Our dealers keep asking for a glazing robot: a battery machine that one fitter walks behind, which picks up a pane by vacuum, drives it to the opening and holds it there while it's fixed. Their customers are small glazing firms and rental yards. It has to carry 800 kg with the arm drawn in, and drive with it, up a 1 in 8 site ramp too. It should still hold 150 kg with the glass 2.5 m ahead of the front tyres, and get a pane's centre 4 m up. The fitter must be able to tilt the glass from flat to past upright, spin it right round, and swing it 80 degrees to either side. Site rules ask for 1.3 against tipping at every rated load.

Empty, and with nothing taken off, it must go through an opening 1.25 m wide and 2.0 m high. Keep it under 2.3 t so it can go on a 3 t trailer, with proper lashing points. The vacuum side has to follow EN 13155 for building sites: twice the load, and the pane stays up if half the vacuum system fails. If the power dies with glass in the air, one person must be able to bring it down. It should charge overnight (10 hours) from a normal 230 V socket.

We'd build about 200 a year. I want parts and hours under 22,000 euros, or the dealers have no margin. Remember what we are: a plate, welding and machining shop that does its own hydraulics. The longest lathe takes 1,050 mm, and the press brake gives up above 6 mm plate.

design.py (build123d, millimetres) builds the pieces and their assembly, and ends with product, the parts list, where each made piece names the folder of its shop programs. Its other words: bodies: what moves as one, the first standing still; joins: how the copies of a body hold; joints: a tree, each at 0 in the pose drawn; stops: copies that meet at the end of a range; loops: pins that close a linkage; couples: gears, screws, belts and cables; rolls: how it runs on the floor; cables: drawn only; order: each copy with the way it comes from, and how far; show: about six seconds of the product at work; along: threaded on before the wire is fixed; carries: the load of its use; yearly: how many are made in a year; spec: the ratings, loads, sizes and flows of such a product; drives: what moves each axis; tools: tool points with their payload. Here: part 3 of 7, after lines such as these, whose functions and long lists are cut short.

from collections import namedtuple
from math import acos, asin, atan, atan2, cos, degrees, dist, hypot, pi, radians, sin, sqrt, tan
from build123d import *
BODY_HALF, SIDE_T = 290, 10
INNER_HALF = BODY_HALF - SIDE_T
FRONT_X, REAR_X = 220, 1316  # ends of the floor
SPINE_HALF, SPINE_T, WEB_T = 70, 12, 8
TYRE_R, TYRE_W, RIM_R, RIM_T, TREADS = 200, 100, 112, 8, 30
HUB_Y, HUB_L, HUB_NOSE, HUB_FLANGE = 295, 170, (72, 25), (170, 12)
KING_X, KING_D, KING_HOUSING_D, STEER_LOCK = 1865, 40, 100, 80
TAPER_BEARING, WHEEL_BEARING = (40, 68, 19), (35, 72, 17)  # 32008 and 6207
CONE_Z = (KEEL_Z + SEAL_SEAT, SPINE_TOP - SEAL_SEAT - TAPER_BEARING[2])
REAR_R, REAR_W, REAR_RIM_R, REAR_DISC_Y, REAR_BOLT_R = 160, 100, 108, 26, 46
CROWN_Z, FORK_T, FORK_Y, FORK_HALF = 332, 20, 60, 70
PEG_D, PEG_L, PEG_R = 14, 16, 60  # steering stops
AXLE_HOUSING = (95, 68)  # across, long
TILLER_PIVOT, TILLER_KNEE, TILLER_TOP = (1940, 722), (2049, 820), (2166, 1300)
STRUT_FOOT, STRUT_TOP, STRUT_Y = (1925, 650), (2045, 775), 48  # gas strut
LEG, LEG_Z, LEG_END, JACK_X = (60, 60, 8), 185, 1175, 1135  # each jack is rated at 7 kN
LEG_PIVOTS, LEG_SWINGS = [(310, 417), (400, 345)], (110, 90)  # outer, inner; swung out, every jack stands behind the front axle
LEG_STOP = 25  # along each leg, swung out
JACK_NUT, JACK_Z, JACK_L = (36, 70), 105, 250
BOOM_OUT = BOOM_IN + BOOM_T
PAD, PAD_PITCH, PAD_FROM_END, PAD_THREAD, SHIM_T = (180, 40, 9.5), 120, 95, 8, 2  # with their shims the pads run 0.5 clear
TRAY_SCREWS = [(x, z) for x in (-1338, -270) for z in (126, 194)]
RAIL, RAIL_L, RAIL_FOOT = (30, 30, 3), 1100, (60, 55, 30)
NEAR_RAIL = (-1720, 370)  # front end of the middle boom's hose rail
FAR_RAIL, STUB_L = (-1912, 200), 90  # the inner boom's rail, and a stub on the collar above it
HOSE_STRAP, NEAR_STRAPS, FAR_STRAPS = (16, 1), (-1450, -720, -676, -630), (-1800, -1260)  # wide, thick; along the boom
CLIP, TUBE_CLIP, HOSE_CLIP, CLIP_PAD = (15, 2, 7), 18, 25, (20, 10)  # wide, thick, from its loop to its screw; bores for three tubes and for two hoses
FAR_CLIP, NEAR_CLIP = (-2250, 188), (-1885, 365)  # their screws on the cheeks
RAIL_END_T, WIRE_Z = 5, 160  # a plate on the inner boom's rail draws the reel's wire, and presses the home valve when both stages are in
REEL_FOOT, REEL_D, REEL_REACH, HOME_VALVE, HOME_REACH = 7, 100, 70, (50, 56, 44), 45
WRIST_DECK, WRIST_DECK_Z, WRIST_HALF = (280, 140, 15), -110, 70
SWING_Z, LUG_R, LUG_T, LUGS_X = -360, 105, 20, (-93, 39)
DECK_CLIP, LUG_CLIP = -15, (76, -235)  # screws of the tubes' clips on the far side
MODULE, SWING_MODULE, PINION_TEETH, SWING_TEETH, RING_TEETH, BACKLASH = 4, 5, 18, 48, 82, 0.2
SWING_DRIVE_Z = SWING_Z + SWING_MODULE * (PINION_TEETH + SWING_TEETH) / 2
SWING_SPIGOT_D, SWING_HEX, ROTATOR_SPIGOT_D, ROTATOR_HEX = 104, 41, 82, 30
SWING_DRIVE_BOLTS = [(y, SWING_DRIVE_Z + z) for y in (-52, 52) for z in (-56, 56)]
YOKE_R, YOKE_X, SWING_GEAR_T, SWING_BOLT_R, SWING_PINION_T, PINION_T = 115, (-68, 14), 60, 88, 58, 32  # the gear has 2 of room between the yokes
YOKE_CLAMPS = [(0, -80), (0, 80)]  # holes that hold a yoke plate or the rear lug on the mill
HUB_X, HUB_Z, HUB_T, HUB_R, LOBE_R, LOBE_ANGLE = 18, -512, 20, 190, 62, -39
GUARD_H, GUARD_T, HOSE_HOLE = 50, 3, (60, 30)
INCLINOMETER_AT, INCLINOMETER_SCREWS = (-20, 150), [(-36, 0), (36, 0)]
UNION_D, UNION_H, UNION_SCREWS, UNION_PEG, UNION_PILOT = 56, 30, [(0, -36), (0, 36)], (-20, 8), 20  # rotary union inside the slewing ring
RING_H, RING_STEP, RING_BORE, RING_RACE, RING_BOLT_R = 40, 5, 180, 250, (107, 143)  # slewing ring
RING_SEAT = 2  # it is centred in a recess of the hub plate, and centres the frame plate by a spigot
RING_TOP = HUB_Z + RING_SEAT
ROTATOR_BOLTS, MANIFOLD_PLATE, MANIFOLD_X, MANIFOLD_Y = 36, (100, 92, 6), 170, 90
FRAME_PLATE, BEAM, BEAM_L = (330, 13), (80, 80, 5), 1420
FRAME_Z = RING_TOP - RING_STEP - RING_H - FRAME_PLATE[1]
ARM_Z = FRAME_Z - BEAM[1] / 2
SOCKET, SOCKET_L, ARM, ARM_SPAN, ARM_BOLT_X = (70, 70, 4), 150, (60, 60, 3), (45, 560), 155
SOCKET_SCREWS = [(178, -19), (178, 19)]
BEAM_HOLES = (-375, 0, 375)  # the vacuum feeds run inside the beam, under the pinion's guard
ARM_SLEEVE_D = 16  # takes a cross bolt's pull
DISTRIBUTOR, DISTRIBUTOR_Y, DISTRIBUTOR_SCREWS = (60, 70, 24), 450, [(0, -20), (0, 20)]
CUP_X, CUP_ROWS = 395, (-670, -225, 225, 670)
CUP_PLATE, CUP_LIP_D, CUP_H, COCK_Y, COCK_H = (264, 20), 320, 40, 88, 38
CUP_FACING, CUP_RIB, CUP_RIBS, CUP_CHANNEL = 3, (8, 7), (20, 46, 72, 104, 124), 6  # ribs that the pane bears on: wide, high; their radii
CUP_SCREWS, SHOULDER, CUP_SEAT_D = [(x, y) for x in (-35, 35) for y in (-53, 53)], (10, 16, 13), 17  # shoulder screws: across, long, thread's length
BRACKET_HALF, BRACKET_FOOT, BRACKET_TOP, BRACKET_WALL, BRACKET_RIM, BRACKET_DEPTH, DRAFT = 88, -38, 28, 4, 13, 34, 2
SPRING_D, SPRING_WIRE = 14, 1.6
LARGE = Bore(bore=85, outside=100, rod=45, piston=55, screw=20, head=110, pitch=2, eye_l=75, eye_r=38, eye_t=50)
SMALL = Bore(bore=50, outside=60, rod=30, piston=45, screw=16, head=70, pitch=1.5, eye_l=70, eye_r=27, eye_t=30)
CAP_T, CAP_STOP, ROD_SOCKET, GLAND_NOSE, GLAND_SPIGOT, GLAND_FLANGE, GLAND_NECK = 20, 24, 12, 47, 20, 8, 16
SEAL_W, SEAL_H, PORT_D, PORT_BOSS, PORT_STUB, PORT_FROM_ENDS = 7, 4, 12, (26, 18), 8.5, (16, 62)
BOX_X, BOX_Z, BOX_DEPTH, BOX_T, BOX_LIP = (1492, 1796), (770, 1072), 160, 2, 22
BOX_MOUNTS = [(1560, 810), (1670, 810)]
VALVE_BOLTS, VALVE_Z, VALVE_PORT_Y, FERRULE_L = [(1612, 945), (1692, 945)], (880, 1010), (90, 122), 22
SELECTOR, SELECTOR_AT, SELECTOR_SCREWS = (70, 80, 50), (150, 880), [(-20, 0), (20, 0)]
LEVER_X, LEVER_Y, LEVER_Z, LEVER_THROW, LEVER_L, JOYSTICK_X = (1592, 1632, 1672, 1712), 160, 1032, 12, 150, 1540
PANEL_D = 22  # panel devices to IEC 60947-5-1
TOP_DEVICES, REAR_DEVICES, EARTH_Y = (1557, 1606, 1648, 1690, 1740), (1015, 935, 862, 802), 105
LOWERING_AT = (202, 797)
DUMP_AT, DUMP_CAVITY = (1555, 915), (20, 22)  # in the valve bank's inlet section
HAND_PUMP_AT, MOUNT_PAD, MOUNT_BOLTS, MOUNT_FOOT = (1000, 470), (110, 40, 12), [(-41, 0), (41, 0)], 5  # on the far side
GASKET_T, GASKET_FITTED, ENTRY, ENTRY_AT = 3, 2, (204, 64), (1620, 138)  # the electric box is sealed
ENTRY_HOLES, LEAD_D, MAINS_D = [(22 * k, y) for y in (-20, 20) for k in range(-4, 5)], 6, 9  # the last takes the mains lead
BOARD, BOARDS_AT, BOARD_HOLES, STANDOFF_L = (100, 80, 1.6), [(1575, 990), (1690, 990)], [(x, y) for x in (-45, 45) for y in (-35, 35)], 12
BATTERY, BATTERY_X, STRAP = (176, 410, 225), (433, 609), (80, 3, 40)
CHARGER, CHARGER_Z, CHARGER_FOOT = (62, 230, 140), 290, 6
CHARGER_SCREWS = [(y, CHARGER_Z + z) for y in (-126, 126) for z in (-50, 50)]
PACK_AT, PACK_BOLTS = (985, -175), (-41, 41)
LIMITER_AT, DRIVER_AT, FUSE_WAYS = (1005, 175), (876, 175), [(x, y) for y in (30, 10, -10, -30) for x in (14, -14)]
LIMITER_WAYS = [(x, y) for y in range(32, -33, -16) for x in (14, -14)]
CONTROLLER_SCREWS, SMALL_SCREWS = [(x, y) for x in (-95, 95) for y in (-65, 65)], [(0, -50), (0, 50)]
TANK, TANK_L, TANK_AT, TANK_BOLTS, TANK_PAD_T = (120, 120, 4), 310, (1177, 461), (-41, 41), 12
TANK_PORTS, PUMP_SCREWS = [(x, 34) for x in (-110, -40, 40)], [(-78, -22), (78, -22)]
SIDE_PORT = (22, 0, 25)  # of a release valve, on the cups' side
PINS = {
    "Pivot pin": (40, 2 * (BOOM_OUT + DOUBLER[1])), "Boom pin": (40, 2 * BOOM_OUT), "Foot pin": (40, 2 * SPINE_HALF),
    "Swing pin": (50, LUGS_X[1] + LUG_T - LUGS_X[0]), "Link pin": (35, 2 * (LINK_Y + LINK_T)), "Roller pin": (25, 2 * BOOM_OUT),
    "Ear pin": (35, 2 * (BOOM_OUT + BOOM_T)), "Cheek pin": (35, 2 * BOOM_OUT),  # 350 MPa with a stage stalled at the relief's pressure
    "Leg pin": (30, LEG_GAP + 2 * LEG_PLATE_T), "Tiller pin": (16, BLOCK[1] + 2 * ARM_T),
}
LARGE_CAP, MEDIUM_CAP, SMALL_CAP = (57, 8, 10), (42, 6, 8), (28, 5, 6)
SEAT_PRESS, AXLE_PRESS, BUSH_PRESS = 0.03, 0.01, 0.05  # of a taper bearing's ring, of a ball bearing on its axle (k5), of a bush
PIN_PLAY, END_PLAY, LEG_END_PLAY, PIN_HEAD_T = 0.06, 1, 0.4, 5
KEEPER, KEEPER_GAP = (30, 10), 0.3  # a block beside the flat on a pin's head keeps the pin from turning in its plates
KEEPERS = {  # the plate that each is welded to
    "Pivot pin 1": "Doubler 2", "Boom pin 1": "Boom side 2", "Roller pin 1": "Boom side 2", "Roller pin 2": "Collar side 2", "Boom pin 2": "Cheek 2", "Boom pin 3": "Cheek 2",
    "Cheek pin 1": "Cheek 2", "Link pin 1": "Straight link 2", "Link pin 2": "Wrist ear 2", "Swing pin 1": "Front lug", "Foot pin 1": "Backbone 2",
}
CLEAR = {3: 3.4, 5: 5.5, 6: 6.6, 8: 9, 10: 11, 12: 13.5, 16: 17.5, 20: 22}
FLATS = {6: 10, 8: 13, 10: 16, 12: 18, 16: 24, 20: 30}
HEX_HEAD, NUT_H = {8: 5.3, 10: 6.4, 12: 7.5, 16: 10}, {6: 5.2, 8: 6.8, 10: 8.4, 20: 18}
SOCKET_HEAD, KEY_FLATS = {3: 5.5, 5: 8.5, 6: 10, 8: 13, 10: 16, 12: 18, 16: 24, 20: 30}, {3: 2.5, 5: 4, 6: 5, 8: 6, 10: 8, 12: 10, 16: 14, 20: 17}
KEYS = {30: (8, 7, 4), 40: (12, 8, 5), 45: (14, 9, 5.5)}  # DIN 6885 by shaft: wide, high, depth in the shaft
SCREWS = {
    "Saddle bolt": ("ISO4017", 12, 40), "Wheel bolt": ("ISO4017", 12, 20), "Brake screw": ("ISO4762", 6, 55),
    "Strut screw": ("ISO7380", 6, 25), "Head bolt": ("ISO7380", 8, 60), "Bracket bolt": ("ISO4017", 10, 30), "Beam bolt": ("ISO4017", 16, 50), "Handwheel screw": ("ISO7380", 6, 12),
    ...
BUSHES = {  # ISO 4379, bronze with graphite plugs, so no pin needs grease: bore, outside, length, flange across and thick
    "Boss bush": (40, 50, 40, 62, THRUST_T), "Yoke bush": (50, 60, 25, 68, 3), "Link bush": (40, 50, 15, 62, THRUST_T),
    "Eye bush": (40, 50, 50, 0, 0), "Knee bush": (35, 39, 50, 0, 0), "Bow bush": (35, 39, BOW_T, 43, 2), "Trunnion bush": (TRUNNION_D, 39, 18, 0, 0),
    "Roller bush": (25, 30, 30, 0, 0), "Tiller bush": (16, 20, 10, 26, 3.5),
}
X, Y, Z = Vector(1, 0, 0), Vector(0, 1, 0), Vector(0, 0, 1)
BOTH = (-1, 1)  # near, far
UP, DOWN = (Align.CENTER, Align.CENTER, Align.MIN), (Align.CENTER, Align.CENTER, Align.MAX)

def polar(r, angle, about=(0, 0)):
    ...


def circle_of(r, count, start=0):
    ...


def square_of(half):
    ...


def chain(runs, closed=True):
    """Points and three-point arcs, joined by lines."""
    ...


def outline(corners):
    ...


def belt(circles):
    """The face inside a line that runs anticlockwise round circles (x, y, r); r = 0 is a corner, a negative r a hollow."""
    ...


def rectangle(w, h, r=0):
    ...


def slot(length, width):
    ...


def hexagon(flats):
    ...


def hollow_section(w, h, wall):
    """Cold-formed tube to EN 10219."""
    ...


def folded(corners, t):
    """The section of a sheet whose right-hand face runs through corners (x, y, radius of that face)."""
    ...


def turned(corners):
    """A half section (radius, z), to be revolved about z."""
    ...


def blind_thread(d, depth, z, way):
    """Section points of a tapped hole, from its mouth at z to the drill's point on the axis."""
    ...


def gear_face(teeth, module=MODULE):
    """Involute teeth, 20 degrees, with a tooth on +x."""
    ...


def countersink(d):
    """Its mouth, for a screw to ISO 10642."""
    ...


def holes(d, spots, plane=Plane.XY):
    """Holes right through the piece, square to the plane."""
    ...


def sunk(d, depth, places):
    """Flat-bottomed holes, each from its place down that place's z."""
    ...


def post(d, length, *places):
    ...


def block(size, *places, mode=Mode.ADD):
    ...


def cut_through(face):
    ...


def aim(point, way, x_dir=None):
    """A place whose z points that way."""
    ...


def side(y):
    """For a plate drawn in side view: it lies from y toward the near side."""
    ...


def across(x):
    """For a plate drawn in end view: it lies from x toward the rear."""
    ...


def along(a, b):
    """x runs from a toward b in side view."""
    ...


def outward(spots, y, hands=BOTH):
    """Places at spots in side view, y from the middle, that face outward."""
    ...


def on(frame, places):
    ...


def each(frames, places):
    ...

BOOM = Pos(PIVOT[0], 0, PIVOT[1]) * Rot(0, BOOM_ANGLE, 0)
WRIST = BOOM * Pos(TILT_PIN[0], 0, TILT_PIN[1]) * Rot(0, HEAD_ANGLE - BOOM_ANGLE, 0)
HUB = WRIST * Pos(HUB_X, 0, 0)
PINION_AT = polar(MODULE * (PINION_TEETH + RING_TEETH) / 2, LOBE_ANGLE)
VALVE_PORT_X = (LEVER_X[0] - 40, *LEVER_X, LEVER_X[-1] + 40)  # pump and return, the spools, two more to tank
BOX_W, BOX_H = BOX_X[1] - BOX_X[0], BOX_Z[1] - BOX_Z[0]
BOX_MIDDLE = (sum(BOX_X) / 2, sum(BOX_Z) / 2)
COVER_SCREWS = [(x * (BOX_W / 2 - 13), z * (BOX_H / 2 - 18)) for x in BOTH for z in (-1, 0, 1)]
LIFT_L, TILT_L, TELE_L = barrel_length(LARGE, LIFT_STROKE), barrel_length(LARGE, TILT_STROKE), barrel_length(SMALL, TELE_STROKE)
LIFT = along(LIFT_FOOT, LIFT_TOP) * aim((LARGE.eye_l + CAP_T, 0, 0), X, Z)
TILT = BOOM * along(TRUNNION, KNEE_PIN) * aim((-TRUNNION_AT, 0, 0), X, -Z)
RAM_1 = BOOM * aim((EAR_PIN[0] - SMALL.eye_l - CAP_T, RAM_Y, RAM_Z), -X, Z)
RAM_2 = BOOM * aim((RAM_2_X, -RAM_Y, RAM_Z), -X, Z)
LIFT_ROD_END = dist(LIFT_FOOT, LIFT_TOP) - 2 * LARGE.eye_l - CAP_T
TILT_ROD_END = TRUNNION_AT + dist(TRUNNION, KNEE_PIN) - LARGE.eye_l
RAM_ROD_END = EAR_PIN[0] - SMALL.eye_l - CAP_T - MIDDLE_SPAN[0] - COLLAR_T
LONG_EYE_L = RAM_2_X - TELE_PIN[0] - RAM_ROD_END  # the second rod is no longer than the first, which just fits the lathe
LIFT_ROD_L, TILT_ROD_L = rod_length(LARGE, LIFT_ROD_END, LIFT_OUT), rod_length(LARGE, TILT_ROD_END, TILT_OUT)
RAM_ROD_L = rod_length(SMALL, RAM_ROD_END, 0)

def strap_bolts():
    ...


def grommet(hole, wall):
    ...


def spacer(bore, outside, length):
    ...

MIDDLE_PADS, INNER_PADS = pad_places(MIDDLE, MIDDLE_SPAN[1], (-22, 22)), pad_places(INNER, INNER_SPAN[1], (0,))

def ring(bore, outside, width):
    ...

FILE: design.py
def make_swing_drive():
    """Planetary case, angle stage with brake and valve, and orbital motor; z = 0 is its flange, and its shaft points to +z."""
    with BuildPart() as part:
        extrude(rectangle(128, 136, 12), amount=-18)
        post(SWING_SPIGOT_D - 0.1, LUG_T, (0, 0, 0))
        post(124, 62, (0, 0, -62))
        block((52, 160, 56), (0, -4, -100))
        post(62, 102, aim((26, 0, -72), X))
        sunk(CLEAR[10], 18, [Pos(y, z - SWING_DRIVE_Z, 0) for y, z in SWING_DRIVE_BOLTS])
        sunk(SWING_HEX + 10.1, 40 + LUG_T, [Pos(0, 0, LUG_T)])
    return part.part


def drive_shaft(flats, shoulder, length, screw):
    """A gear motor's hexagonal output, with a shoulder for the pinion."""
    r, end = flats / 2 - 1, shoulder + length - 1
    with BuildPart() as part:
        revolve(turned([(0, -39.5), (flats / 2 + 5, -39.5), (flats / 2 + 5, shoulder), (r, shoulder), (r, end - 1), (r - 1, end), *blind_thread(screw, 2 * screw + 2, end, -1)]), Axis.Z)
        extrude(Pos(0, 0, shoulder) * (hexagon(flats - PIN_PLAY) - Face(Wire.make_circle(flats / 4))), amount=end - shoulder - 1)
    return part.part


SWING_PINION_Z, ROTATOR_PINION_Z = YOKE_X[1] - 1 - SWING_PINION_T - LUGS_X[0], HUB_T - RING_SEAT + RING_STEP + 2


def make_swing_shaft():
    return drive_shaft(SWING_HEX, SWING_PINION_Z, SWING_PINION_T, LARGE_CAP[2])


def make_rotator_shaft():
    return drive_shaft(ROTATOR_HEX, ROTATOR_PINION_Z, PINION_T, MEDIUM_CAP[2])


def make_swing_pinion():
    with BuildPart() as part:
        extrude(gear_face(PINION_TEETH, SWING_MODULE), amount=SWING_PINION_T)
        cut_through(hexagon(SWING_HEX))
    return part.part


def make_rotator_pinion():
    with BuildPart() as part:
        extrude(gear_face(PINION_TEETH), amount=PINION_T)
        cut_through(hexagon(ROTATOR_HEX))
    return part.part


SWING_GEAR_BORE = BUSHES["Yoke bush"][1] + 0.1


def make_swing_gear():
    """The ends of the yoke's bushes centre it."""
    with BuildPart() as part:
        extrude(gear_face(SWING_TEETH, SWING_MODULE), amount=SWING_GEAR_T)
        holes(SWING_GEAR_BORE, [(0, 0)])
        for x, y in circle_of(SWING_BOLT_R, 6):
            revolve(Pos(x, y) * turned([(0, SWING_GEAR_T), *blind_thread(12, 30, SWING_GEAR_T, -1)]), Axis((x, y, 0), Z), mode=Mode.SUBTRACT)
    return part.part


def yoke_plate(screws):
    """The origin is on the swing axis."""
    foot = HUB_Z + HUB_T - SWING_Z
    with BuildPart() as part:
        extrude(belt([(0, 0, YOKE_R), (-YOKE_R, foot, 0), (YOKE_R, foot, 0)]), amount=LUG_T)
        holes(BUSHES["Yoke bush"][1], [(0, 0)])
        holes(CLEAR[6], YOKE_CLAMPS)
        if screws:
            with Locations(*[(x, y, LUG_T) for x, y in circle_of(SWING_BOLT_R, 6)]):
                CounterSinkHole(CLEAR[12] / 2, countersink(12) / 2, counter_sink_angle=90)
    return part.part


def make_front_yoke():
    return yoke_plate(screws=False)


def make_rear_yoke():
    return yoke_plate(screws=True)


def make_hub_plate():
    """The seats of slewing ring, rotator and rotary union are machined in one set-up, after the yokes are welded on."""
    with BuildPart() as part:
        extrude(belt([(0, 0, HUB_R), (*PINION_AT, LOBE_R + 2)]), amount=HUB_T)
        sunk(RING_RACE, RING_SEAT, [Pos(0, 0, RING_SEAT)])
        holes(12, circle_of(RING_BOLT_R[0], 8, 22.5))
        holes(HOSE_HOLE[1], [(HOSE_HOLE[0], 0)])
        holes(UNION_PILOT, [(0, 0)])
        holes(6, UNION_SCREWS + [(INCLINOMETER_AT[0] + x, INCLINOMETER_AT[1] + y) for x, y in INCLINOMETER_SCREWS])
        holes(ROTATOR_SPIGOT_D, [PINION_AT])
        holes(8, [(PINION_AT[0] + x, PINION_AT[1] + y) for x, y in square_of(ROTATOR_BOLTS)])
    return part.part


def make_ring_guard():
    """A rolled band round slewing ring and pinion, with its seam on a straight."""
    outer, inner = [belt([(0, 0, HUB_R - 2 - t), (*PINION_AT, LOBE_R - t)]) for t in (0, GUARD_T)]
    straight = outer.edges().filter_by(GeomType.LINE)[0]
    with BuildPart() as part:
        extrude(Face(outer.outer_wire(), [inner.outer_wire()]), amount=GUARD_H)
        cut_through(Plane(straight @ 0.5, x_dir=straight % 0.5, z_dir=Z) * rectangle(1, 4 * GUARD_T))
    return part.part


def make_guard_floor():
    """Closes the band from below, up to the ring's teeth."""
    with BuildPart() as part:
        extrude(belt([(0, 0, HUB_R - 2 - GUARD_T), (*PINION_AT, LOBE_R - GUARD_T)]), amount=GUARD_T)
        holes(MODULE * (RING_TEETH + 2) + 3, [(0, 0)])
    return part.part


def make_union_housing():
    """z = 0 lies in the hub plate's recess, where a pilot centres it; its two inlets face +x."""
    with BuildPart() as part:
        extrude(Rot(0, 0, 90) * slot(90, 30), amount=-4)
        post(UNION_D, UNION_H, (0, 0, -UNION_H))
        post(UNION_PILOT - PIN_PLAY, 4, (0, 0, 0))
        sunk(30.1, UNION_H - 4, [aim((0, 0, -UNION_H), -Z)])
        holes(CLEAR[6], UNION_SCREWS)
    return part.part


def make_union_spindle():
    """Its head has two outlets for each circuit, and a peg by which the beam turns it."""
    beam = FRAME_Z - RING_TOP + 0.2
    with BuildPart() as part:
        post(30, UNION_H - 4, (0, 0, -UNION_H - 0.1))
        post(UNION_D, -UNION_H - 0.1 - beam, (0, 0, beam))
        post(UNION_PEG[1] - 0.2, 9, (UNION_PEG[0], 0, beam - 9))
    return part.part


def make_manifold_plate():
    w, h, t = MANIFOLD_PLATE
    with BuildPart() as part:
        extrude(outline([(-w / 2, 0), (w / 2, 0), (w / 2, h, 6), (-w / 2, h, 6)]), amount=t)
        holes(CLEAR[6], manifold_screws())
    return part.part


def manifold_screws():
    return [(x * (MANIFOLD_PLATE[0] / 2 - 12), y) for x in BOTH for y in (24, MANIFOLD_PLATE[1] - 12)]


def make_manifold():
    """Both vacuum circuits and the lead of rotator and inclinometer are plugged here."""
    with BuildPart() as part:
        block((MANIFOLD_PLATE[0] - 4, MANIFOLD_PLATE[1] - 16, 28), (0, MANIFOLD_PLATE[1] / 2 + 6, -28))
        sunk(6, 14, [Pos(x, y, 0) for x, y in manifold_screws()])
    return part.part


def make_inclinometer():
    with BuildPart() as part:
        extrude(rectangle(90, 40, 6), amount=4)
        extrude(rectangle(50, 40, 6), amount=26)
        post(12, 30, aim((0, 0, 14), Y))
        holes(CLEAR[6], INCLINOMETER_SCREWS)
    return part.part


def make_rotator():
    """Worm gear motor with a planetary stage; z = 0 is its foot, and its shaft points to +z."""
    with BuildPart() as part:
        extrude(rectangle(2 * ROTATOR_BOLTS + 18, 2 * ROTATOR_BOLTS + 18, 9), amount=-10)
        post(ROTATOR_SPIGOT_D - PIN_PLAY, 5, (0, 0, 0))
        post(84, 40, (0, 0, -45))
        post(70, 50, (0, 0, -60))
        extrude(Pos(0, 0, -55) * rectangle(50, 72, 10), amount=-65)
        post(46, 40, aim((10, 0, -88), X))
        post(82, 133, aim((44, 0, -88), X))
        post(86, 10, aim((170, 0, -88), X))
        post(36, 8, aim((180, 0, -88), X))
        sunk(CLEAR[8], 10, [Pos(x, y, 0) for x, y in square_of(ROTATOR_BOLTS)])
        sunk(ROTATOR_HEX + 10.1, 45, [Pos(0, 0, 5)])
    return part.part


def make_slewing_inner():
    with BuildPart() as part:
        Cylinder(RING_RACE / 2 - 0.05, RING_H, align=UP)
        holes(RING_BORE, [(0, 0)])
        holes(CLEAR[12], circle_of(RING_BOLT_R[0], 8, 22.5))
    return part.part


def make_slewing_outer():
    with BuildPart() as part:
        extrude(Rot(0, 0, LOBE_ANGLE + 180 / RING_TEETH) * gear_face(RING_TEETH), amount=RING_H)
        holes(RING_RACE, [(0, 0)])
        sunk(12, 28, [aim((x, y, 0), -Z) for x, y in circle_of(RING_BOLT_R[1], 8, 22.5)])
    return part.part


# ======== Cup frame

def make_frame_plate():
    """Seat and spigot are machined after the beam is welded on."""
    with BuildPart() as part:
        Cylinder(FRAME_PLATE[0] / 2, FRAME_PLATE[1], align=UP)
        post(RING_RACE - 0.1, RING_SEAT, (0, 0, FRAME_PLATE[1]))
        holes(CLEAR[12], circle_of(RING_BOLT_R[1], 8, 22.5))
        holes(RING_RACE - 10, [(0, 0)])
    return part.part


def make_beam():
    with BuildPart() as part:
        extrude(side(BEAM_L / 2) * hollow_section(*BEAM), amount=BEAM_L)
        sunk(5, BEAM[2], [Pos(x, y + hand * DISTRIBUTOR_Y, BEAM[1] / 2) for hand in BOTH for x, y in DISTRIBUTOR_SCREWS])
        sunk(UNION_PEG[1], BEAM[2], [Pos(UNION_PEG[0], 0, BEAM[1] / 2)])
        sunk(HOSE_HOLE[1], BEAM[2], [aim((BEAM[0] / 2, y, 0), X) for y in BEAM_HOLES])
    return part.part


def make_beam_grommet():
    return grommet(HOSE_HOLE[1], BEAM[2])


def make_beam_end():
    with BuildPart() as part:
        extrude(rectangle(BEAM[0] - 2, BEAM[1] - 2, 9), amount=3)
    return part.part


def make_distributor():
    """Two galleries, each with an inlet and two outlets."""
    with BuildPart() as part:
        extrude(rectangle(*DISTRIBUTOR[:2], 4), amount=DISTRIBUTOR[2])
        holes(CLEAR[5], DISTRIBUTOR_SCREWS)
    return part.part


def make_socket():
    """The clamp screw's head passes one wall and draws the arm against the other; two set screws steady it at the mouth."""
    with BuildPart() as part:
        extrude(across(BEAM[0] / 2) * hollow_section(*SOCKET), amount=SOCKET_L)
        holes(CLEAR[10], [(ARM_BOLT_X, 0)], Plane.XZ)
        sunk(SOCKET_HEAD[10] + 2, SOCKET[2], outward([(ARM_BOLT_X, 0)], SOCKET[0] / 2, (-1,)))
        sunk(6, SOCKET[2], outward(SOCKET_SCREWS, SOCKET[0] / 2, (-1,)))
    return part.part


def make_arm():
    with BuildPart() as part:
        extrude(across(ARM_SPAN[0]) * hollow_section(*ARM), amount=ARM_SPAN[1] - ARM_SPAN[0])
        holes(ARM_SLEEVE_D + 0.2, [(ARM_BOLT_X, 0), (CUP_X, 0)], Plane.XZ)
    return part.part


def make_arm_sleeve():
    return spacer(CLEAR[10], ARM_SLEEVE_D, ARM[0])


def make_arm_plug():
    inside = ARM[0] - 2 * ARM[2]
    with BuildPart() as part:
        extrude(rectangle(*ARM[:2], 2 * ARM[2]), amount=5)
        extrude(rectangle(inside, inside, ARM[2]), amount=-16)
        extrude(rectangle(inside - 5, inside - 5, 2), amount=-16, mode=Mode.SUBTRACT)
    return part.part


def bracket_face(inset=0):
    """A segment of a circle, on the foot's line."""
    rise = BRACKET_TOP - BRACKET_FOOT
    r = (BRACKET_HALF**2 + rise**2) / (2 * rise)
    centre, foot = BRACKET_TOP - r, BRACKET_FOOT + inset * 1.5
    half = sqrt((r - inset) ** 2 - (foot - centre) ** 2)
    return Face(chain([[Vector(half, foot), Vector(0, BRACKET_TOP - inset), Vector(-half, foot)]]))


def bracket_casting():
    """z = 0 lies on the arm's side, and the origin is on the cross bolt."""
    pocket = bracket_face(BRACKET_WALL) - [Pos(x, 0) * rectangle(BRACKET_WALL, 100) for x in (-22, 22)]
    with BuildPart() as part:
        extrude(bracket_face(), amount=BRACKET_RIM, taper=DRAFT)
        extrude([Pos(0, 0, BRACKET_RIM) * face for face in pocket.faces()], amount=BRACKET_WALL - BRACKET_RIM, taper=DRAFT + 1, mode=Mode.SUBTRACT)
        fillet(part.edges().filter_by_position(Axis.Z, BRACKET_WALL - 0.1, BRACKET_WALL + 0.1), 1.5)
        extrude(Pos(0, BRACKET_FOOT + 2.5) * rectangle(2 * BRACKET_HALF - 30, 7, 2), amount=BRACKET_DEPTH, taper=DRAFT)
    return part.part


def make_cup_bracket():
    """Drilled for the cross bolt, and spot-faced for two screws and their springs."""
    with BuildPart() as part:
        add(bracket_casting())
        holes(CLEAR[10], [(0, 0)])
        spots = [(x, y - ARM[0] / 2) for x, y in CUP_SCREWS if y > 0]
        holes(SHOULDER[0] + 0.5, spots, Plane.XZ)
        sunk(CUP_SEAT_D, 3, [aim((x, BRACKET_FOOT + 7.5, z), Y) for x, z in spots])
        sunk(CUP_SEAT_D, 3, [aim((x, BRACKET_FOOT - 2.5, z), -Y) for x, z in spots])
    return part.part


def make_cup_plate():
    """z = 0 is its face toward the pane."""
    with BuildPart() as part:
        Cylinder(CUP_PLATE[0] / 2, CUP_PLATE[1], align=UP)
        for x, y in CUP_SCREWS:
            revolve(Pos(x, y) * turned([(0, CUP_PLATE[1]), *blind_thread(8, SHOULDER[2] + 0.5, CUP_PLATE[1], -1)]), Axis((x, y, 0), Z), mode=Mode.SUBTRACT)
        holes(12, [(0, COCK_Y)])
    return part.part


def make_cup_lip():
    """Vulcanised round the plate's rim and over its face; it seals on a circle of 300. The pane comes to rest on the ribs, and channels through them lead to the port."""
    r, t, sole = CUP_PLATE[0] / 2, CUP_PLATE[1], CUP_PLATE[1] - CUP_H
    half, root, crest = CUP_RIB[0] / 2, -CUP_FACING, -CUP_FACING - CUP_RIB[1]
    ribs = [c for at in CUP_RIBS for c in ((at - half - 1, root), (at - half, crest), (at + half, crest), (at + half + 1, root))]
    with BuildPart() as part:
        revolve(turned([(r, t), (r, 0), (0, 0), (0, root), *ribs, (r + 2, root), (CUP_LIP_D / 2 - 10, sole), (CUP_LIP_D / 2, sole), (CUP_LIP_D / 2, sole + 3), (r + 6, t, 8)]), Axis.Z)
        block((2 * r - 3, CUP_CHANNEL, CUP_RIB[1]), *[Rot(0, 0, angle) * Pos(0, 0, crest) for angle in (30, 90, 150)], mode=Mode.SUBTRACT)
        holes(12, [(0, COCK_Y)])
    return part.part


SPRING_L = SHOULDER[1] - 4


def make_cup_spring():
    return ring(SPRING_D - 2 * SPRING_WIRE, SPRING_D, SPRING_L)


def make_cup_screw():
    """ISO 7379; z = 0 is the shoulder, which is drawn tight on a hardened washer. The bracket slides on it."""
    d, length, thread_l = SHOULDER
    with BuildPart() as part:
        revolve(turned([(0, -thread_l), (4, -thread_l), (4, 0), (d / 2, 0), (d / 2, length), (8, length), (8, length + 7), (0, length + 7)]), Axis.Z)
        extrude(Pos(0, 0, length + 7) * hexagon(5), amount=-4.2, mode=Mode.SUBTRACT)
    return part.part


def make_cock():
    with BuildPart() as part:
        post(12, 9, (0, 0, -9))
        extrude(hexagon(17), amount=8)
        post(15, COCK_H - 8, (0, 0, 8))
        post(9, 19, aim((0, 0, COCK_H - 12), Y))
        holes(6, [(0, 0)])
    return part.part


def make_cock_knob():
    with BuildPart() as part:
        extrude(aim((0, 12, COCK_H - 12), Y) * slot(28, 20), amount=12)
        sunk(9, 7, [aim((0, 12, COCK_H - 12), -Y)])
    return part.part

# ======== Boxes, and the units under the lid

def box_walls(top, bottom, wall_holes, back_holes):
    """Back, and two walls with their lips. The origin is the middle of the back; z is outward, y up."""
    w, r = BOX_W / 2, 2 * BOX_T
    walls = folded([(BOX_LIP - w, BOX_DEPTH), (-w, BOX_DEPTH, r), (-w, 0, r), (w, 0, r), (w, BOX_DEPTH, r), (w - BOX_LIP, BOX_DEPTH)], BOX_T)
    extrude(aim((0, top, 0), -Y) * walls, amount=top - bottom)
    sunk(8.75, BOX_T, [Pos(x, y, BOX_DEPTH) for x, y in COVER_SCREWS])
    for d, x, y in back_holes:
        sunk(d, BOX_T, [Pos(x, y, BOX_T)])
    for d, hand, y, z in wall_holes:
        sunk(d, BOX_T, [aim((hand * w, y, z), hand * X)])


LEVER_SLOT = 2 * ((BOX_Z[1] - LEVER_Z) * tan(radians(LEVER_THROW)) + 4 / cos(radians(LEVER_THROW)))
NEAR_BOX, FAR_BOX = [aim((BOX_MIDDLE[0], hand * SPINE_HALF, BOX_MIDDLE[1]), hand * Y, -hand * X) for hand in BOTH]
BOARDS = [aim((x, SPINE_HALF + STANDOFF_L, z), Y, -X) for x, z in BOARDS_AT]
BOX_PLAN = (BOX_MIDDLE[0], SPINE_HALF + BOX_DEPTH / 2)  # the electric box's middle, seen from above


def make_valve_box():
    """Its top is folded from the back; the hoses leave by the open bottom."""
    w, h, r = BOX_W / 2, BOX_H / 2, 2 * BOX_T
    mounts = [(CLEAR[8], x - BOX_MIDDLE[0], z - BOX_MIDDLE[1]) for x, z in BOX_MOUNTS + VALVE_BOLTS]
    selector = [(CLEAR[6], 1, SELECTOR_AT[1] - BOX_MIDDLE[1], SELECTOR_AT[0] - SPINE_HALF + x) for x, _ in SELECTOR_SCREWS]
    lowering = [(PANEL_D + 0.4, 1, LOWERING_AT[1] - BOX_MIDDLE[1], LOWERING_AT[0] - SPINE_HALF)]
    on_top = lambda x: aim((x - BOX_MIDDLE[0], h, LEVER_Y - SPINE_HALF), Y)
    with BuildPart() as part:
        box_walls(h - r - 1, -h, selector + lowering, mounts)
        extrude(across(r + 1 - w) * folded([(h - 10, 0), (h, 0, r), (h, BOX_DEPTH - BOX_T - 1)], BOX_T), amount=BOX_W - 2 * r - 2)
        sunk(PANEL_D + 0.4, BOX_T, [on_top(JOYSTICK_X)])
        extrude([on_top(x) * rectangle(14, LEVER_SLOT, 1) for x in LEVER_X], amount=-BOX_T, mode=Mode.SUBTRACT)
    return part.part


def make_electric_box():
    """Roof, floor and two lips are welded to it, tight all round."""
    mounts = [(CLEAR[8], BOX_MIDDLE[0] - x, z - BOX_MIDDLE[1]) for x, z in BOX_MOUNTS + VALVE_BOLTS]
    standoffs = [(4.2, BOX_MIDDLE[0] - at[0] + x, at[1] - BOX_MIDDLE[1] + y) for at in BOARDS_AT for x, y in BOARD_HOLES]
    devices = [(PANEL_D + 0.4, -1, z - BOX_MIDDLE[1], LEVER_Y - SPINE_HALF) for z in REAR_DEVICES]
    earth = [(6, -1, REAR_DEVICES[-1] - BOX_MIDDLE[1], EARTH_Y - SPINE_HALF)]
    with BuildPart() as part:
        box_walls(BOX_H / 2 - BOX_T, BOX_T - BOX_H / 2, devices + earth, mounts + standoffs)
    return part.part


def make_box_roof():
    with BuildPart() as part:
        extrude(Pos(*BOX_PLAN) * rectangle(BOX_W, BOX_DEPTH, 2 * BOX_T), amount=BOX_T)
        holes(PANEL_D + 0.4, [(x, LEVER_Y) for x in TOP_DEVICES])
    return part.part


def make_box_floor():
    with BuildPart() as part:
        extrude(Pos(*BOX_PLAN) * rectangle(BOX_W, BOX_DEPTH, 2 * BOX_T), amount=BOX_T)
        cut_through(Pos(*ENTRY_AT) * rectangle(*ENTRY, 8))
    return part.part


def make_box_lip():
    with BuildPart() as part:
        extrude(rectangle(BOX_W - 2 * BOX_LIP, BOX_LIP), amount=BOX_T)
    return part.part


def make_box_gasket():
    """Drawn at its free thickness; the cover squeezes it by a third."""
    with BuildPart() as part:
        extrude(rectangle(BOX_W - 4 * BOX_T, BOX_H - 2 * BOX_T, 2), amount=GASKET_T)
        cut_through(rectangle(BOX_W - 2 * BOX_LIP, BOX_H - 2 * BOX_T - 2 * BOX_LIP, 2))
        holes(CLEAR[6], COVER_SCREWS)
    return part.part


def make_entry_plate():
    """Sprung into the floor's cut-out; each lead is pushed through a membrane that seals and grips it."""
    with BuildPart() as part:
        extrude(rectangle(*ENTRY, 8), amount=BOX_T)
        extrude([Pos(0, 0, z) * rectangle(ENTRY[0] + 6, ENTRY[1] + 6, 11) for z in (-4, BOX_T)], amount=4)
        holes(LEAD_D, ENTRY_HOLES[:-1])
        holes(MAINS_D, ENTRY_HOLES[-1:])
    return part.part


def make_box_cover():
    with BuildPart() as part:
        extrude(rectangle(BOX_W, BOX_H, 4), amount=BOX_T)
        holes(CLEAR[6], COVER_SCREWS)
    return part.part


DUMP = outward([DUMP_AT], SPINE_HALF + BOX_T + 68, (-1,))[0]


def make_valve_bank():
    """Four spools, each with a switch for either way, a relief valve and a cavity for the dump valve; drawn in place."""
    back, x0, x1, z0, z1 = SPINE_HALF + BOX_T, VALVE_PORT_X[0] - 18, VALVE_PORT_X[-1] + 18, *VALVE_Z
    with BuildPart() as part:
        extrude(side(-back) * outline([(x0, z0, 6), (x1, z0, 6), (x1, z1, 6), (x0, z1, 6)]), amount=68)
        block((26, 46, 124), *[(x, -LEVER_Y, z0 + 6) for x in LEVER_X])
        block((6, 24, LEVER_Z + 10 - z1), *[(x + hand * 8.2, -LEVER_Y, z1) for x in LEVER_X for hand in BOTH])
        post(20, FERRULE_L, *[aim((x, -y, z0), -Z) for x in VALVE_PORT_X for y in VALVE_PORT_Y])
        holes(CLEAR[8], VALVE_BOLTS, Plane.XZ)
        holes(6.1, [(-LEVER_Y, LEVER_Z)], Plane.YZ)
        sunk(DUMP_CAVITY[0], DUMP_CAVITY[1] + 1, [DUMP])
    return part.part


def make_dump_valve():
    """Without current it lets the pump's oil run to tank, and no spool gets pressure."""
    d, length = DUMP_CAVITY
    with BuildPart() as part:
        post(d, length, (0, 0, -length))
        extrude(hexagon(24), amount=8)
        post(36, 44, (0, 0, 8))
        post(18, 8, (0, 0, 52))
        block((22, 20, 24), (0, 24, 18))
    return part.part


HAND_PORTS = [aim((-24, -40, z), -X) for z in (16, 38)]


def make_hand_pump():
    """Draws the stages in when there is no current, by 57 strokes each. z = 0 lies on its pad, and y is up; its lever is drawn fast to it."""
    with BuildPart() as part:
        extrude(rectangle(*MOUNT_PAD[:2], 6), amount=MOUNT_FOOT)
        block((48, 80, 54), (0, -20, 0))
        post(44, 50, aim((0, 20, 32), Y))
        post(20, 36, aim((0, 70, 32), Y))
        block((70, 28, 30), (5, 110, 22))
        post(20, 470, aim((-30, 110, 40), -X))
        post(28, 100, aim((-410, 110, 40), -X))
        post(17, FERRULE_L, *HAND_PORTS)
        holes(CLEAR[8], MOUNT_BOLTS)
    return part.part


SELECTOR_IN = [aim((x, -SELECTOR[1] / 2, 30), -Y) for x in (-20, 20)]
SELECTOR_OUT = [aim((x, SELECTOR[1] / 2, z), Y) for x in (20, -20) for z in (14, 36)]
SELECTOR_PORTS = [*SELECTOR_IN, *SELECTOR_OUT, aim((0, -SELECTOR[1] / 2, 14), -Y)]


def make_selector():
    """Gives the second lever to either telescope stage, by its coil or by the knob on it. A shuttle lets the hand pump in on the rod side only. z = 0 lies on the box, y is up."""
    with BuildPart() as part:
        extrude(rectangle(*SELECTOR[:2], 3), amount=SELECTOR[2])
        post(40, 36, aim((-SELECTOR[0] / 2, 0, SELECTOR[2] / 2), -X))
        post(18, 48, aim((-SELECTOR[0] / 2, 0, SELECTOR[2] / 2), -X))
        sunk(6, 16, [aim((*spot, 0), -Z) for spot in SELECTOR_SCREWS])
        sunk(12, 11, SELECTOR_PORTS)
    return part.part


def make_hose_union():
    with BuildPart() as part:
        extrude(hexagon(17), amount=9)
        post(13, 7, (0, 0, 9))
        extrude(Pos(0, 0, 16) * hexagon(17), amount=12)
        post(15, FERRULE_L, (0, 0, 28))
        post(12, 10, (0, 0, -10))
    return part.part


def make_lever():
    with BuildPart() as part:
        post(18, 10, across(-5))
        post(6, 22, across(-11))
        post(8, LEVER_L, (0, 0, 0))
    return part.part


def make_knob():
    with BuildPart() as part:
        revolve(turned([(4, -14), (6, -14), (11.5, 6, 40), (10, 30, 8), (0, 30), (0, 3), (4, 3)]), Axis.Z)
    return part.part


def panel_device(front):
    """A threaded barrel behind the panel, whose face is z = 0; front is its half section before it."""
    with BuildPart() as part:
        revolve(turned([(0, -42), (9, -42), (9, -16), (PANEL_D / 2, -16), (PANEL_D / 2, 0), *front]), Axis.Z)
    return part.part


def make_joystick():
    return panel_device([(22, 0), (22, 12), (17, 16), (18, 22), (12, 26), (13, 32), (7, 38), (5, 60), (8, 66), (8, 92, 4), (0, 92)])


def make_stop_button():
    return panel_device([(15, 0), (15, 14), (10, 14), (10, 28), (20, 28), (20, 44, 10), (0, 46)])


def make_key_switch():
    return panel_device([(15, 0), (15, 10, 2), (5, 10), (5, 22), (0, 22)])


def make_grip_switch():
    return panel_device([(18, 0), (18, 24, 2), (15, 24), (15, 8), (8, 8), (8, 20), (0, 20)])


def make_alarm_lamp():
    return panel_device([(15, 0), (15, 16, 8), (0, 16)])


def make_overload_lamp():
    return panel_device([(15, 0), (15, 10), (13, 10), (13, 22, 5), (0, 22)])


def make_lowering_knob():
    """Pulled, it opens the lift valve's poppet by a Bowden cable. The oil drains through the home valve, so the boom sinks without current, but only with both stages in."""
    return panel_device([(15, 0), (15, 5), (5, 5), (5, 26), (16, 30), (16, 40, 6), (0, 40)])


def make_gauge():
    return panel_device([(32, 0), (32, 24, 3), (28, 24), (28, 22), (0, 22)])


def make_battery_meter():
    return panel_device([(26, 0), (26, 12, 3), (0, 12)])


def make_mains_inlet():
    return panel_device([(19, 0), (19, 8), (17, 8), (17, 34, 4), (0, 34)])


def make_relay_board():
    with BuildPart() as part:
        extrude(rectangle(*BOARD[:2]), amount=BOARD[2])
        holes(3.2, BOARD_HOLES)
    return part.part


def make_battery():
    """Posts M8."""
    with BuildPart() as part:
        extrude(rectangle(*BATTERY[:2], 8), amount=BATTERY[2])
        post(20, 14, *[(0, hand * 165, BATTERY[2]) for hand in BOTH])
    return part.part


def make_battery_strap():
    (width, t, foot), x0, x1, h = STRAP, BATTERY_X[0] - BATTERY[0] / 2 - 3, BATTERY_X[1] + BATTERY[0] / 2 + 3, BATTERY[2]
    with BuildPart() as part:
        extrude(Plane.XZ * folded([(x0 - foot, 0), (x0, 0, 2 * t), (x0, h, t), (x1, h, t), (x1, 0, 2 * t), (x1 + foot, 0)], t), amount=width / 2, both=True)
        holes(CLEAR[8], strap_bolts())
    return part.part


def make_charger():
    depth, w, h = CHARGER
    with BuildPart() as part:
        extrude(rectangle(w + 40, h, 6), amount=CHARGER_FOOT)
        extrude(rectangle(w, h, 8), amount=depth - 10)
        block((w - 20, 4, depth), *[(0, y, 0) for y in range(-54, 55, 18)])
        holes(CLEAR[6], [(y, z - CHARGER_Z) for y, z in CHARGER_SCREWS])
    return part.part


def make_power_pack():
    """Tank, manifold with gear pump, motor and its contactor; z = 0 is the floor."""
    with BuildPart() as part:
        extrude(rectangle(120, 140, 6), amount=175)
        post(170, 215, aim((-60, 0, 95), -X))
        post(128, 205, aim((60, 0, 95), X))
        post(44, 30, (-190, 0, 170))
        post(50, 48, (150, 0, 155))
        post(24, 24, (0, -35, 175), (0, 35, 175))
        sunk(10, 20, [aim((x, 0, 0), -Z) for x in PACK_BOLTS])
    return part.part


def floor_unit(foot, body, screws, terminals):
    with BuildPart() as part:
        extrude(rectangle(*foot, 6), amount=4)
        extrude(rectangle(*body[:2], 6), amount=body[2])
        post(14, 14, *[(*spot, body[2]) for spot in terminals])
        holes(CLEAR[6], screws)
    return part.part


def make_controller():
    return floor_unit((212, 155), (168, 150, 70), CONTROLLER_SCREWS, [(x, -45) for x in (-60, -30, 0, 30, 60)])


def make_contactor():
    return floor_unit((56, 120), (56, 76, 95), SMALL_SCREWS, [(0, -20), (0, 20)])


def make_fuse():
    return floor_unit((40, 120), (40, 80, 36), SMALL_SCREWS, [(0, -28), (0, 28)])


def make_fuse_box():
    return floor_unit((56, 120), (56, 80, 40), SMALL_SCREWS, FUSE_WAYS)


def make_load_limiter():
    return floor_unit((56, 120), (56, 80, 50), SMALL_SCREWS, LIMITER_WAYS)


def make_rotator_driver():
    return floor_unit((56, 120), (56, 80, 30), SMALL_SCREWS, FUSE_WAYS[5:])


def make_tank():
    """The origin is its middle; +y is inboard."""
    with BuildPart() as part:
        extrude(across(-TANK_L / 2) * hollow_section(*TANK), amount=TANK_L)
        sunk(10, TANK[2], [Pos(x, y, TANK[1] / 2) for x, y in TANK_PORTS])
    return part.part


def make_tank_end():
    with BuildPart() as part:
        extrude(rectangle(TANK[0] - 2, TANK[1] - 2, 7), amount=4)
    return part.part


def make_tank_pad():
    with BuildPart() as part:
        extrude(rectangle(130, 50, 6), amount=TANK_PAD_T)
        holes(10, [(x, 0) for x in TANK_BOLTS])
    return part.part


def make_port_strip():
    """Ports M12 x 1.5. It is welded tight all round, and no screw hole lies inside its seam."""
    with BuildPart() as part:
        extrude(Pos(TANK_PORTS[1][0], TANK_PORTS[1][1]) * rectangle(200, 30, 6), amount=TANK_PAD_T)
        holes(12, TANK_PORTS)
    return part.part


def make_pump_pad():
    with BuildPart() as part:
        extrude(Pos(0, PUMP_SCREWS[0][1]) * rectangle(180, 40, 6), amount=TANK_PAD_T)
        holes(6, PUMP_SCREWS)
    return part.part


def make_vacuum_pump():
    """Diaphragm head, crank case and motor on a foot."""
    with BuildPart() as part:
        extrude(rectangle(174, 30, 4), amount=5)
        block((56, 56, 66), (-30, 0, 4))
        post(72, 22, (-30, 0, 70))
        post(10, 26, *[(x - 30, y, 68) for x, y in square_of(25)])
        post(56, 62, aim((-2, 0, 38), X))
        holes(CLEAR[6], [(x, 0) for x, _ in PUMP_SCREWS])
    return part.part


def port_unit(d, length, top):
    with BuildPart() as part:
        post(12, 10, (0, 0, -10))
        extrude(hexagon(17), amount=10)
        post(d, length, (0, 0, 10))
        block(top, (0, 0, 10 + length))
    return part.part


def make_filter():
    return port_unit(30, 50, (34, 26, 22))


def make_vacuum_switch():
    return port_unit(22, 14, (30, 30, 34))


def make_release_valve():
    """On the cups' side it has ports for the hose, the gauge and a second vacuum switch."""
    with BuildPart() as part:
        add(port_unit(26, 30, (40, 30, 44)))
        post(20, SIDE_PORT[0], aim((0, *SIDE_PORT[1:]), X))
        sunk(12, 11, [aim(SIDE_PORT, X)])
    return part.part


# ======== Pins, caps and standard parts

def cap_for(d):
    return LARGE_CAP if d > 35 else MEDIUM_CAP if d >= 25 else SMALL_CAP


def pin_length(name):
    return PINS[name][1] + (LEG_END_PLAY if name == "Leg pin" else END_PLAY)


def pin_flat(name):
    """From the axis to the flat on the head, toward +y."""
    return PINS[name][0] / 2 + 1


def pin(name):
    """z = 0 is under the head; the tapped end points to +z."""
    d = PINS[name][0]
    r, end, (head, _, screw) = (d - PIN_PLAY) / 2, pin_length(name), cap_for(d)
    with BuildPart() as part:
        revolve(turned([(0, -PIN_HEAD_T), (head / 2 - 1, -PIN_HEAD_T), (head / 2, 1 - PIN_HEAD_T), (head / 2, 0), (r, 0), (r, end - 2), (r - 1, end),
                        *blind_thread(screw, 2 * screw + 2, end, -1)]), Axis.Z)
        if f"{name} 1" in KEEPERS:
            cut_through(Pos(0, pin_flat(name) + head / 2) * rectangle(head, head))
    return part.part


def make_pin_keeper():
    with BuildPart() as part:
        extrude(rectangle(*KEEPER), amount=PIN_HEAD_T)
    return part.part


def make_pivot_pin():
    return pin("Pivot pin")


def make_boom_pin():
    return pin("Boom pin")


def make_foot_pin():
    return pin("Foot pin")


def make_swing_pin():
    return pin("Swing pin")


def make_link_pin():
    return pin("Link pin")


def make_roller_pin():
    return pin("Roller pin")


def make_ear_pin():
    return pin("Ear pin")


def make_cheek_pin():
    return pin("Cheek pin")


def make_leg_pin():
    return pin("Leg pin")


def make_tiller_pin():
    return pin("Tiller pin")


def cap(d, t, screw):
    """Countersunk for ISO 10642."""
    hole, sink = CLEAR[screw] / 2, countersink(screw) / 2
    with BuildPart() as part:
        revolve(turned([(hole, 0), (d / 2, 0), (d / 2, t - 1), (d / 2 - 1, t), (sink, t), (hole, t - sink + hole)]), Axis.Z)
    return part.part


def make_large_cap():
    return cap(*LARGE_CAP)


def make_medium_cap():
    return cap(*MEDIUM_CAP)


def make_small_cap():
    return cap(*SMALL_CAP)


def screw(name):
    kind, d, length = SCREWS[name]
    top = {"ISO4017": HEX_HEAD.get(d), "ISO4762": d, "ISO7380": 0.55 * d, "ISO10642": 0}[kind]
    with BuildPart() as part:
        Cylinder(d / 2, length, align=DOWN)
        if kind == "ISO4017":
            extrude(hexagon(FLATS[d]), amount=top)
            return part.part
        if kind == "ISO4762":
            Cylinder(SOCKET_HEAD[d] / 2, top, align=UP)
        elif kind == "ISO7380":
            revolve(turned([(0, 0), (0.875 * d, 0), (0.875 * d, 0.1 * d), (0.65 * d, 0.45 * d, 0.4 * d), (0.4 * d, top), (0, top)]), Axis.Z)
        else:
            Cone(d / 2, 1.12 * d, 0.62 * d, align=DOWN)
        extrude(Pos(0, 0, top) * hexagon(KEY_FLATS[d] * (1 if kind == "ISO4762" else 0.8)), amount=-0.4 * d, mode=Mode.SUBTRACT)
    return part.part


def nut(d, flats=None, height=None):
    with BuildPart() as part:
        extrude(hexagon(flats or FLATS[d]), amount=height or NUT_H[d])
        holes(d, [(0, 0)])
    return part.part


def lock_nut(d):
    """ISO 7040."""
    with BuildPart() as part:
        extrude(hexagon(FLATS[d]), amount=NUT_H[d])
        Cylinder(0.45 * FLATS[d], NUT_H[d] + 0.3 * d, align=UP)
        holes(d, [(0, 0)])
    return part.part


def make_clinch_nut():
    with BuildPart() as part:
        revolve(turned([(3, -0.9), (4.375, -0.9), (4.375, 0), (5.5, 0), (5.5, 4), (3, 4)]), Axis.Z)
    return part.part


def bush(name):
    """z = 0 is the face of its seat; it goes in toward -z."""
    bore, seat, length, flange, t = BUSHES[name]
    outside = seat + BUSH_PRESS
    collar = [(outside / 2, 0), (flange / 2, 0), (flange / 2, t), (bore / 2, t)] if flange else [(outside / 2, 0), (bore / 2, 0)]
    with BuildPart() as part:
        revolve(turned([(bore / 2, -length), (outside / 2 - 0.5, -length), (outside / 2, 1 - length), *collar]), Axis.Z)
    return part.part


def key(shaft, length):
    with BuildPart() as part:
        extrude(slot(length, KEYS[shaft][0]), amount=KEYS[shaft][1])
    return part.part


def bearing_ring(bearing, outer):
    bore, outside, width = bearing
    race = bore + 0.45 * (outside - bore)
    return ring(race + 0.1, outside, width) if outer else ring(bore, race, width)


def make_weight_rod():
    with BuildPart() as part:
        Cylinder(10, 2 * BODY_HALF, align=DOWN)
    return part.part


# ======== Where every copy stands

HERE, FLIP = Pos(0, 0, 0), Rot(180, 0, 0)
WHEELS = outward([(0, TYRE_R)], HUB_Y)
KING = Pos(KING_X, 0, 0)
REAR = Pos(KING_X, 0, REAR_R)
AXLE = REAR * side(REAR_DISC_Y)
AXLE_SEATS = [REAR_DISC_Y + FORK_Y - depth for depth in (AXLE_HOUSING[1], WHEEL_BEARING[2])]
KING_SEATS = on(KING, [(0, 0, z) for z in CONE_Z])
BRAKE = REAR * side(-FORK_Y - FORK_T)
STOP_ANGLE = 180 - STEER_LOCK - 2 * degrees(asin(PEG_D / 2 / PEG_R))
HEAD = along(TILLER_KNEE, TILLER_TOP) * aim((round(dist(TILLER_KNEE, TILLER_TOP)), 0, 0), X, -Z)
STRUT = Pos(0, STRUT_Y, 0) * along(STRUT_FOOT, STRUT_TOP) * side(0)
LEGS = [Pos(x, hand * y, LEG_Z) for hand in BOTH for x, y in LEG_PIVOTS]
JACKS = [Pos(JACK_X, hand * y, JACK_Z) for hand in BOTH for x, y in LEG_PIVOTS]
TANKS = [Pos(TANK_AT[0], hand * (INNER_HALF - TANK_PAD_T - TANK[0] / 2), TANK_AT[1]) * Rot(0, 0, 90 + 90 * hand) for hand in BOTH]
TANK_TOPS = each(TANKS, [(0, 0, TANK[1] / 2 + TANK_PAD_T)])
CHARGER_PLACE = across(FRONT_X + SIDE_T)
SELECTOR_PLACE = across(BOX_X[1]) * Pos(-SELECTOR_AT[0], SELECTOR_AT[1])
DISTRIBUTORS = [HUB * Pos(0, hand * DISTRIBUTOR_Y, FRAME_Z) for hand in BOTH]
UNION = HUB * Pos(0, 0, RING_TOP)
INCLINOMETER = HUB * Pos(*INCLINOMETER_AT, HUB_Z + HUB_T)
RAIL_TAIL = FAR_RAIL[0] + RAIL_L
REEL = BOOM * outward([(TRAY_SCREWS[2][0], WIRE_Z)], BOOM_OUT, (1,))[0]
HOME = BOOM * outward([(RAIL_TAIL + RAIL_END_T + HOME_REACH, FAR_RAIL[1])], BOOM_OUT + MOUNT_PAD[2], (1,))[0]
HAND_PUMP = outward([HAND_PUMP_AT], BODY_HALF + MOUNT_PAD[2], (1,))[0]
MOUNTS = [HAND_PUMP, HOME * Rot(0, 0, 90)]
# Clips on the far cheek, the wrist's deck, its rear lug and the near cheek
CLIPS = [BOOM * aim((FAR_CLIP[0], BOOM_OUT + CLIP_PAD[1], FAR_CLIP[1]), Y), WRIST * aim((DECK_CLIP, WRIST_HALF, WRIST_DECK_Z + WRIST_DECK[2] / 2), Y, Z),
         WRIST * aim((LUGS_X[1] + LUG_T, *LUG_CLIP), X, Z), BOOM * aim((NEAR_CLIP[0], -BOOM_OUT - CLIP_PAD[1], NEAR_CLIP[1]), -Y, -Z)]
EARTH = aim((BOX_X[1], EARTH_Y, REAR_DEVICES[-1]), -X)
LEG_STOPS = [polar(LEG[0] / 2 + PEG_D / 2, swing + 90, polar(LEG_STOP, swing, pivot)) for pivot, swing in zip(LEG_PIVOTS, LEG_SWINGS)]
BOXES = [NEAR_BOX, FAR_BOX]
DEVICES = [Pos(JOYSTICK_X, -LEVER_Y, BOX_Z[1]), *[Pos(x, LEVER_Y, BOX_Z[1]) for x in TOP_DEVICES], *[aim((BOX_X[1], LEVER_Y, z), X) for z in REAR_DEVICES],
           aim((BOX_X[1], -LOWERING_AT[0], LOWERING_AT[1]), X)]
STICK, STOP, KEY, ALARM, OVERLOAD, SELECT, GAUGE_A, GAUGE_B, METER, INLET, PULL = DEVICES
COVERS = [NEAR_BOX * Pos(0, 0, BOX_DEPTH), FAR_BOX * Pos(0, 0, BOX_DEPTH + GASKET_FITTED)]
ENTRY_PLACE = Pos(*ENTRY_AT, BOX_Z[0])
RELEASE_VALVES = each(TANK_TOPS, [TANK_PORTS[2]])
SHIMS = on(BOOM, MIDDLE_PADS + INNER_PADS + each(MIDDLE_PADS, [(0, 0, SHIM_T)]))
PADS = on(BOOM, each(MIDDLE_PADS, [(0, 0, 2 * SHIM_T)]) + each(INNER_PADS, [(0, 0, SHIM_T)]))
RAILS = [(-1, *NEAR_RAIL), (1, *FAR_RAIL), (1, *NEAR_RAIL)]  # side, front end; the last is the stub
STRAPS = [NEAR_STRAPS, FAR_STRAPS, [NEAR_RAIL[0] + STUB_L - HOSE_STRAP[0]]]
SWING = [WRIST * across(x) * Pos(0, SWING_Z) for x in (*YOKE_X, YOKE_X[1] - SWING_GEAR_T)]
YOKE_FACES = [SWING[0] * FLIP, SWING[1] * Pos(0, 0, LUG_T)]
SWING_DRIVE = WRIST * across(LUGS_X[0]) * Pos(0, SWING_DRIVE_Z)
ROTATOR = HUB * aim((*PINION_AT, HUB_Z + HUB_T), -Z, X)
ROTATOR_SHAFT = HUB * aim((*PINION_AT, HUB_Z + HUB_T), -Z, (*polar(1, LOBE_ANGLE + 180), 0))
MANIFOLD = WRIST * across(MANIFOLD_X) * Pos(MANIFOLD_Y, HUB_Z + HUB_T)
ARMS = [HUB * Pos(0, y, ARM_Z) * Rot(0, turn, 0) for y in CUP_ROWS for turn in (0, 180)]
CUPS = [HUB * Pos(x, y, 0) * Rot(0, 0, 0 if y < 0 else 180) for y in CUP_ROWS for x in (CUP_X, -CUP_X)]
Ram = namedtuple("Ram", "frame size barrel rod_end rod")
RAMS = [Ram(LIFT, LARGE, LIFT_L, LIFT_ROD_END, LIFT_ROD_L), Ram(TILT, LARGE, TILT_L, TILT_ROD_END, TILT_ROD_L),
        Ram(RAM_1, SMALL, TELE_L, RAM_ROD_END, RAM_ROD_L), Ram(RAM_2, SMALL._replace(eye_l=LONG_EYE_L), TELE_L, RAM_ROD_END, RAM_ROD_L)]
HEADS = [c.frame * Pos(0, 0, c.barrel) for c in RAMS]
RODS = [c.frame * Pos(0, 0, c.rod_end - c.rod) for c in RAMS]
PISTONS = [place * Pos(0, 0, ROD_SOCKET - c.size.piston) for place, c in zip(RODS, RAMS)]
PISTON_SEALS = [place * Pos(0, 0, (c.size.piston - SEAL_W) / 2) for place, c in zip(PISTONS, RAMS)]
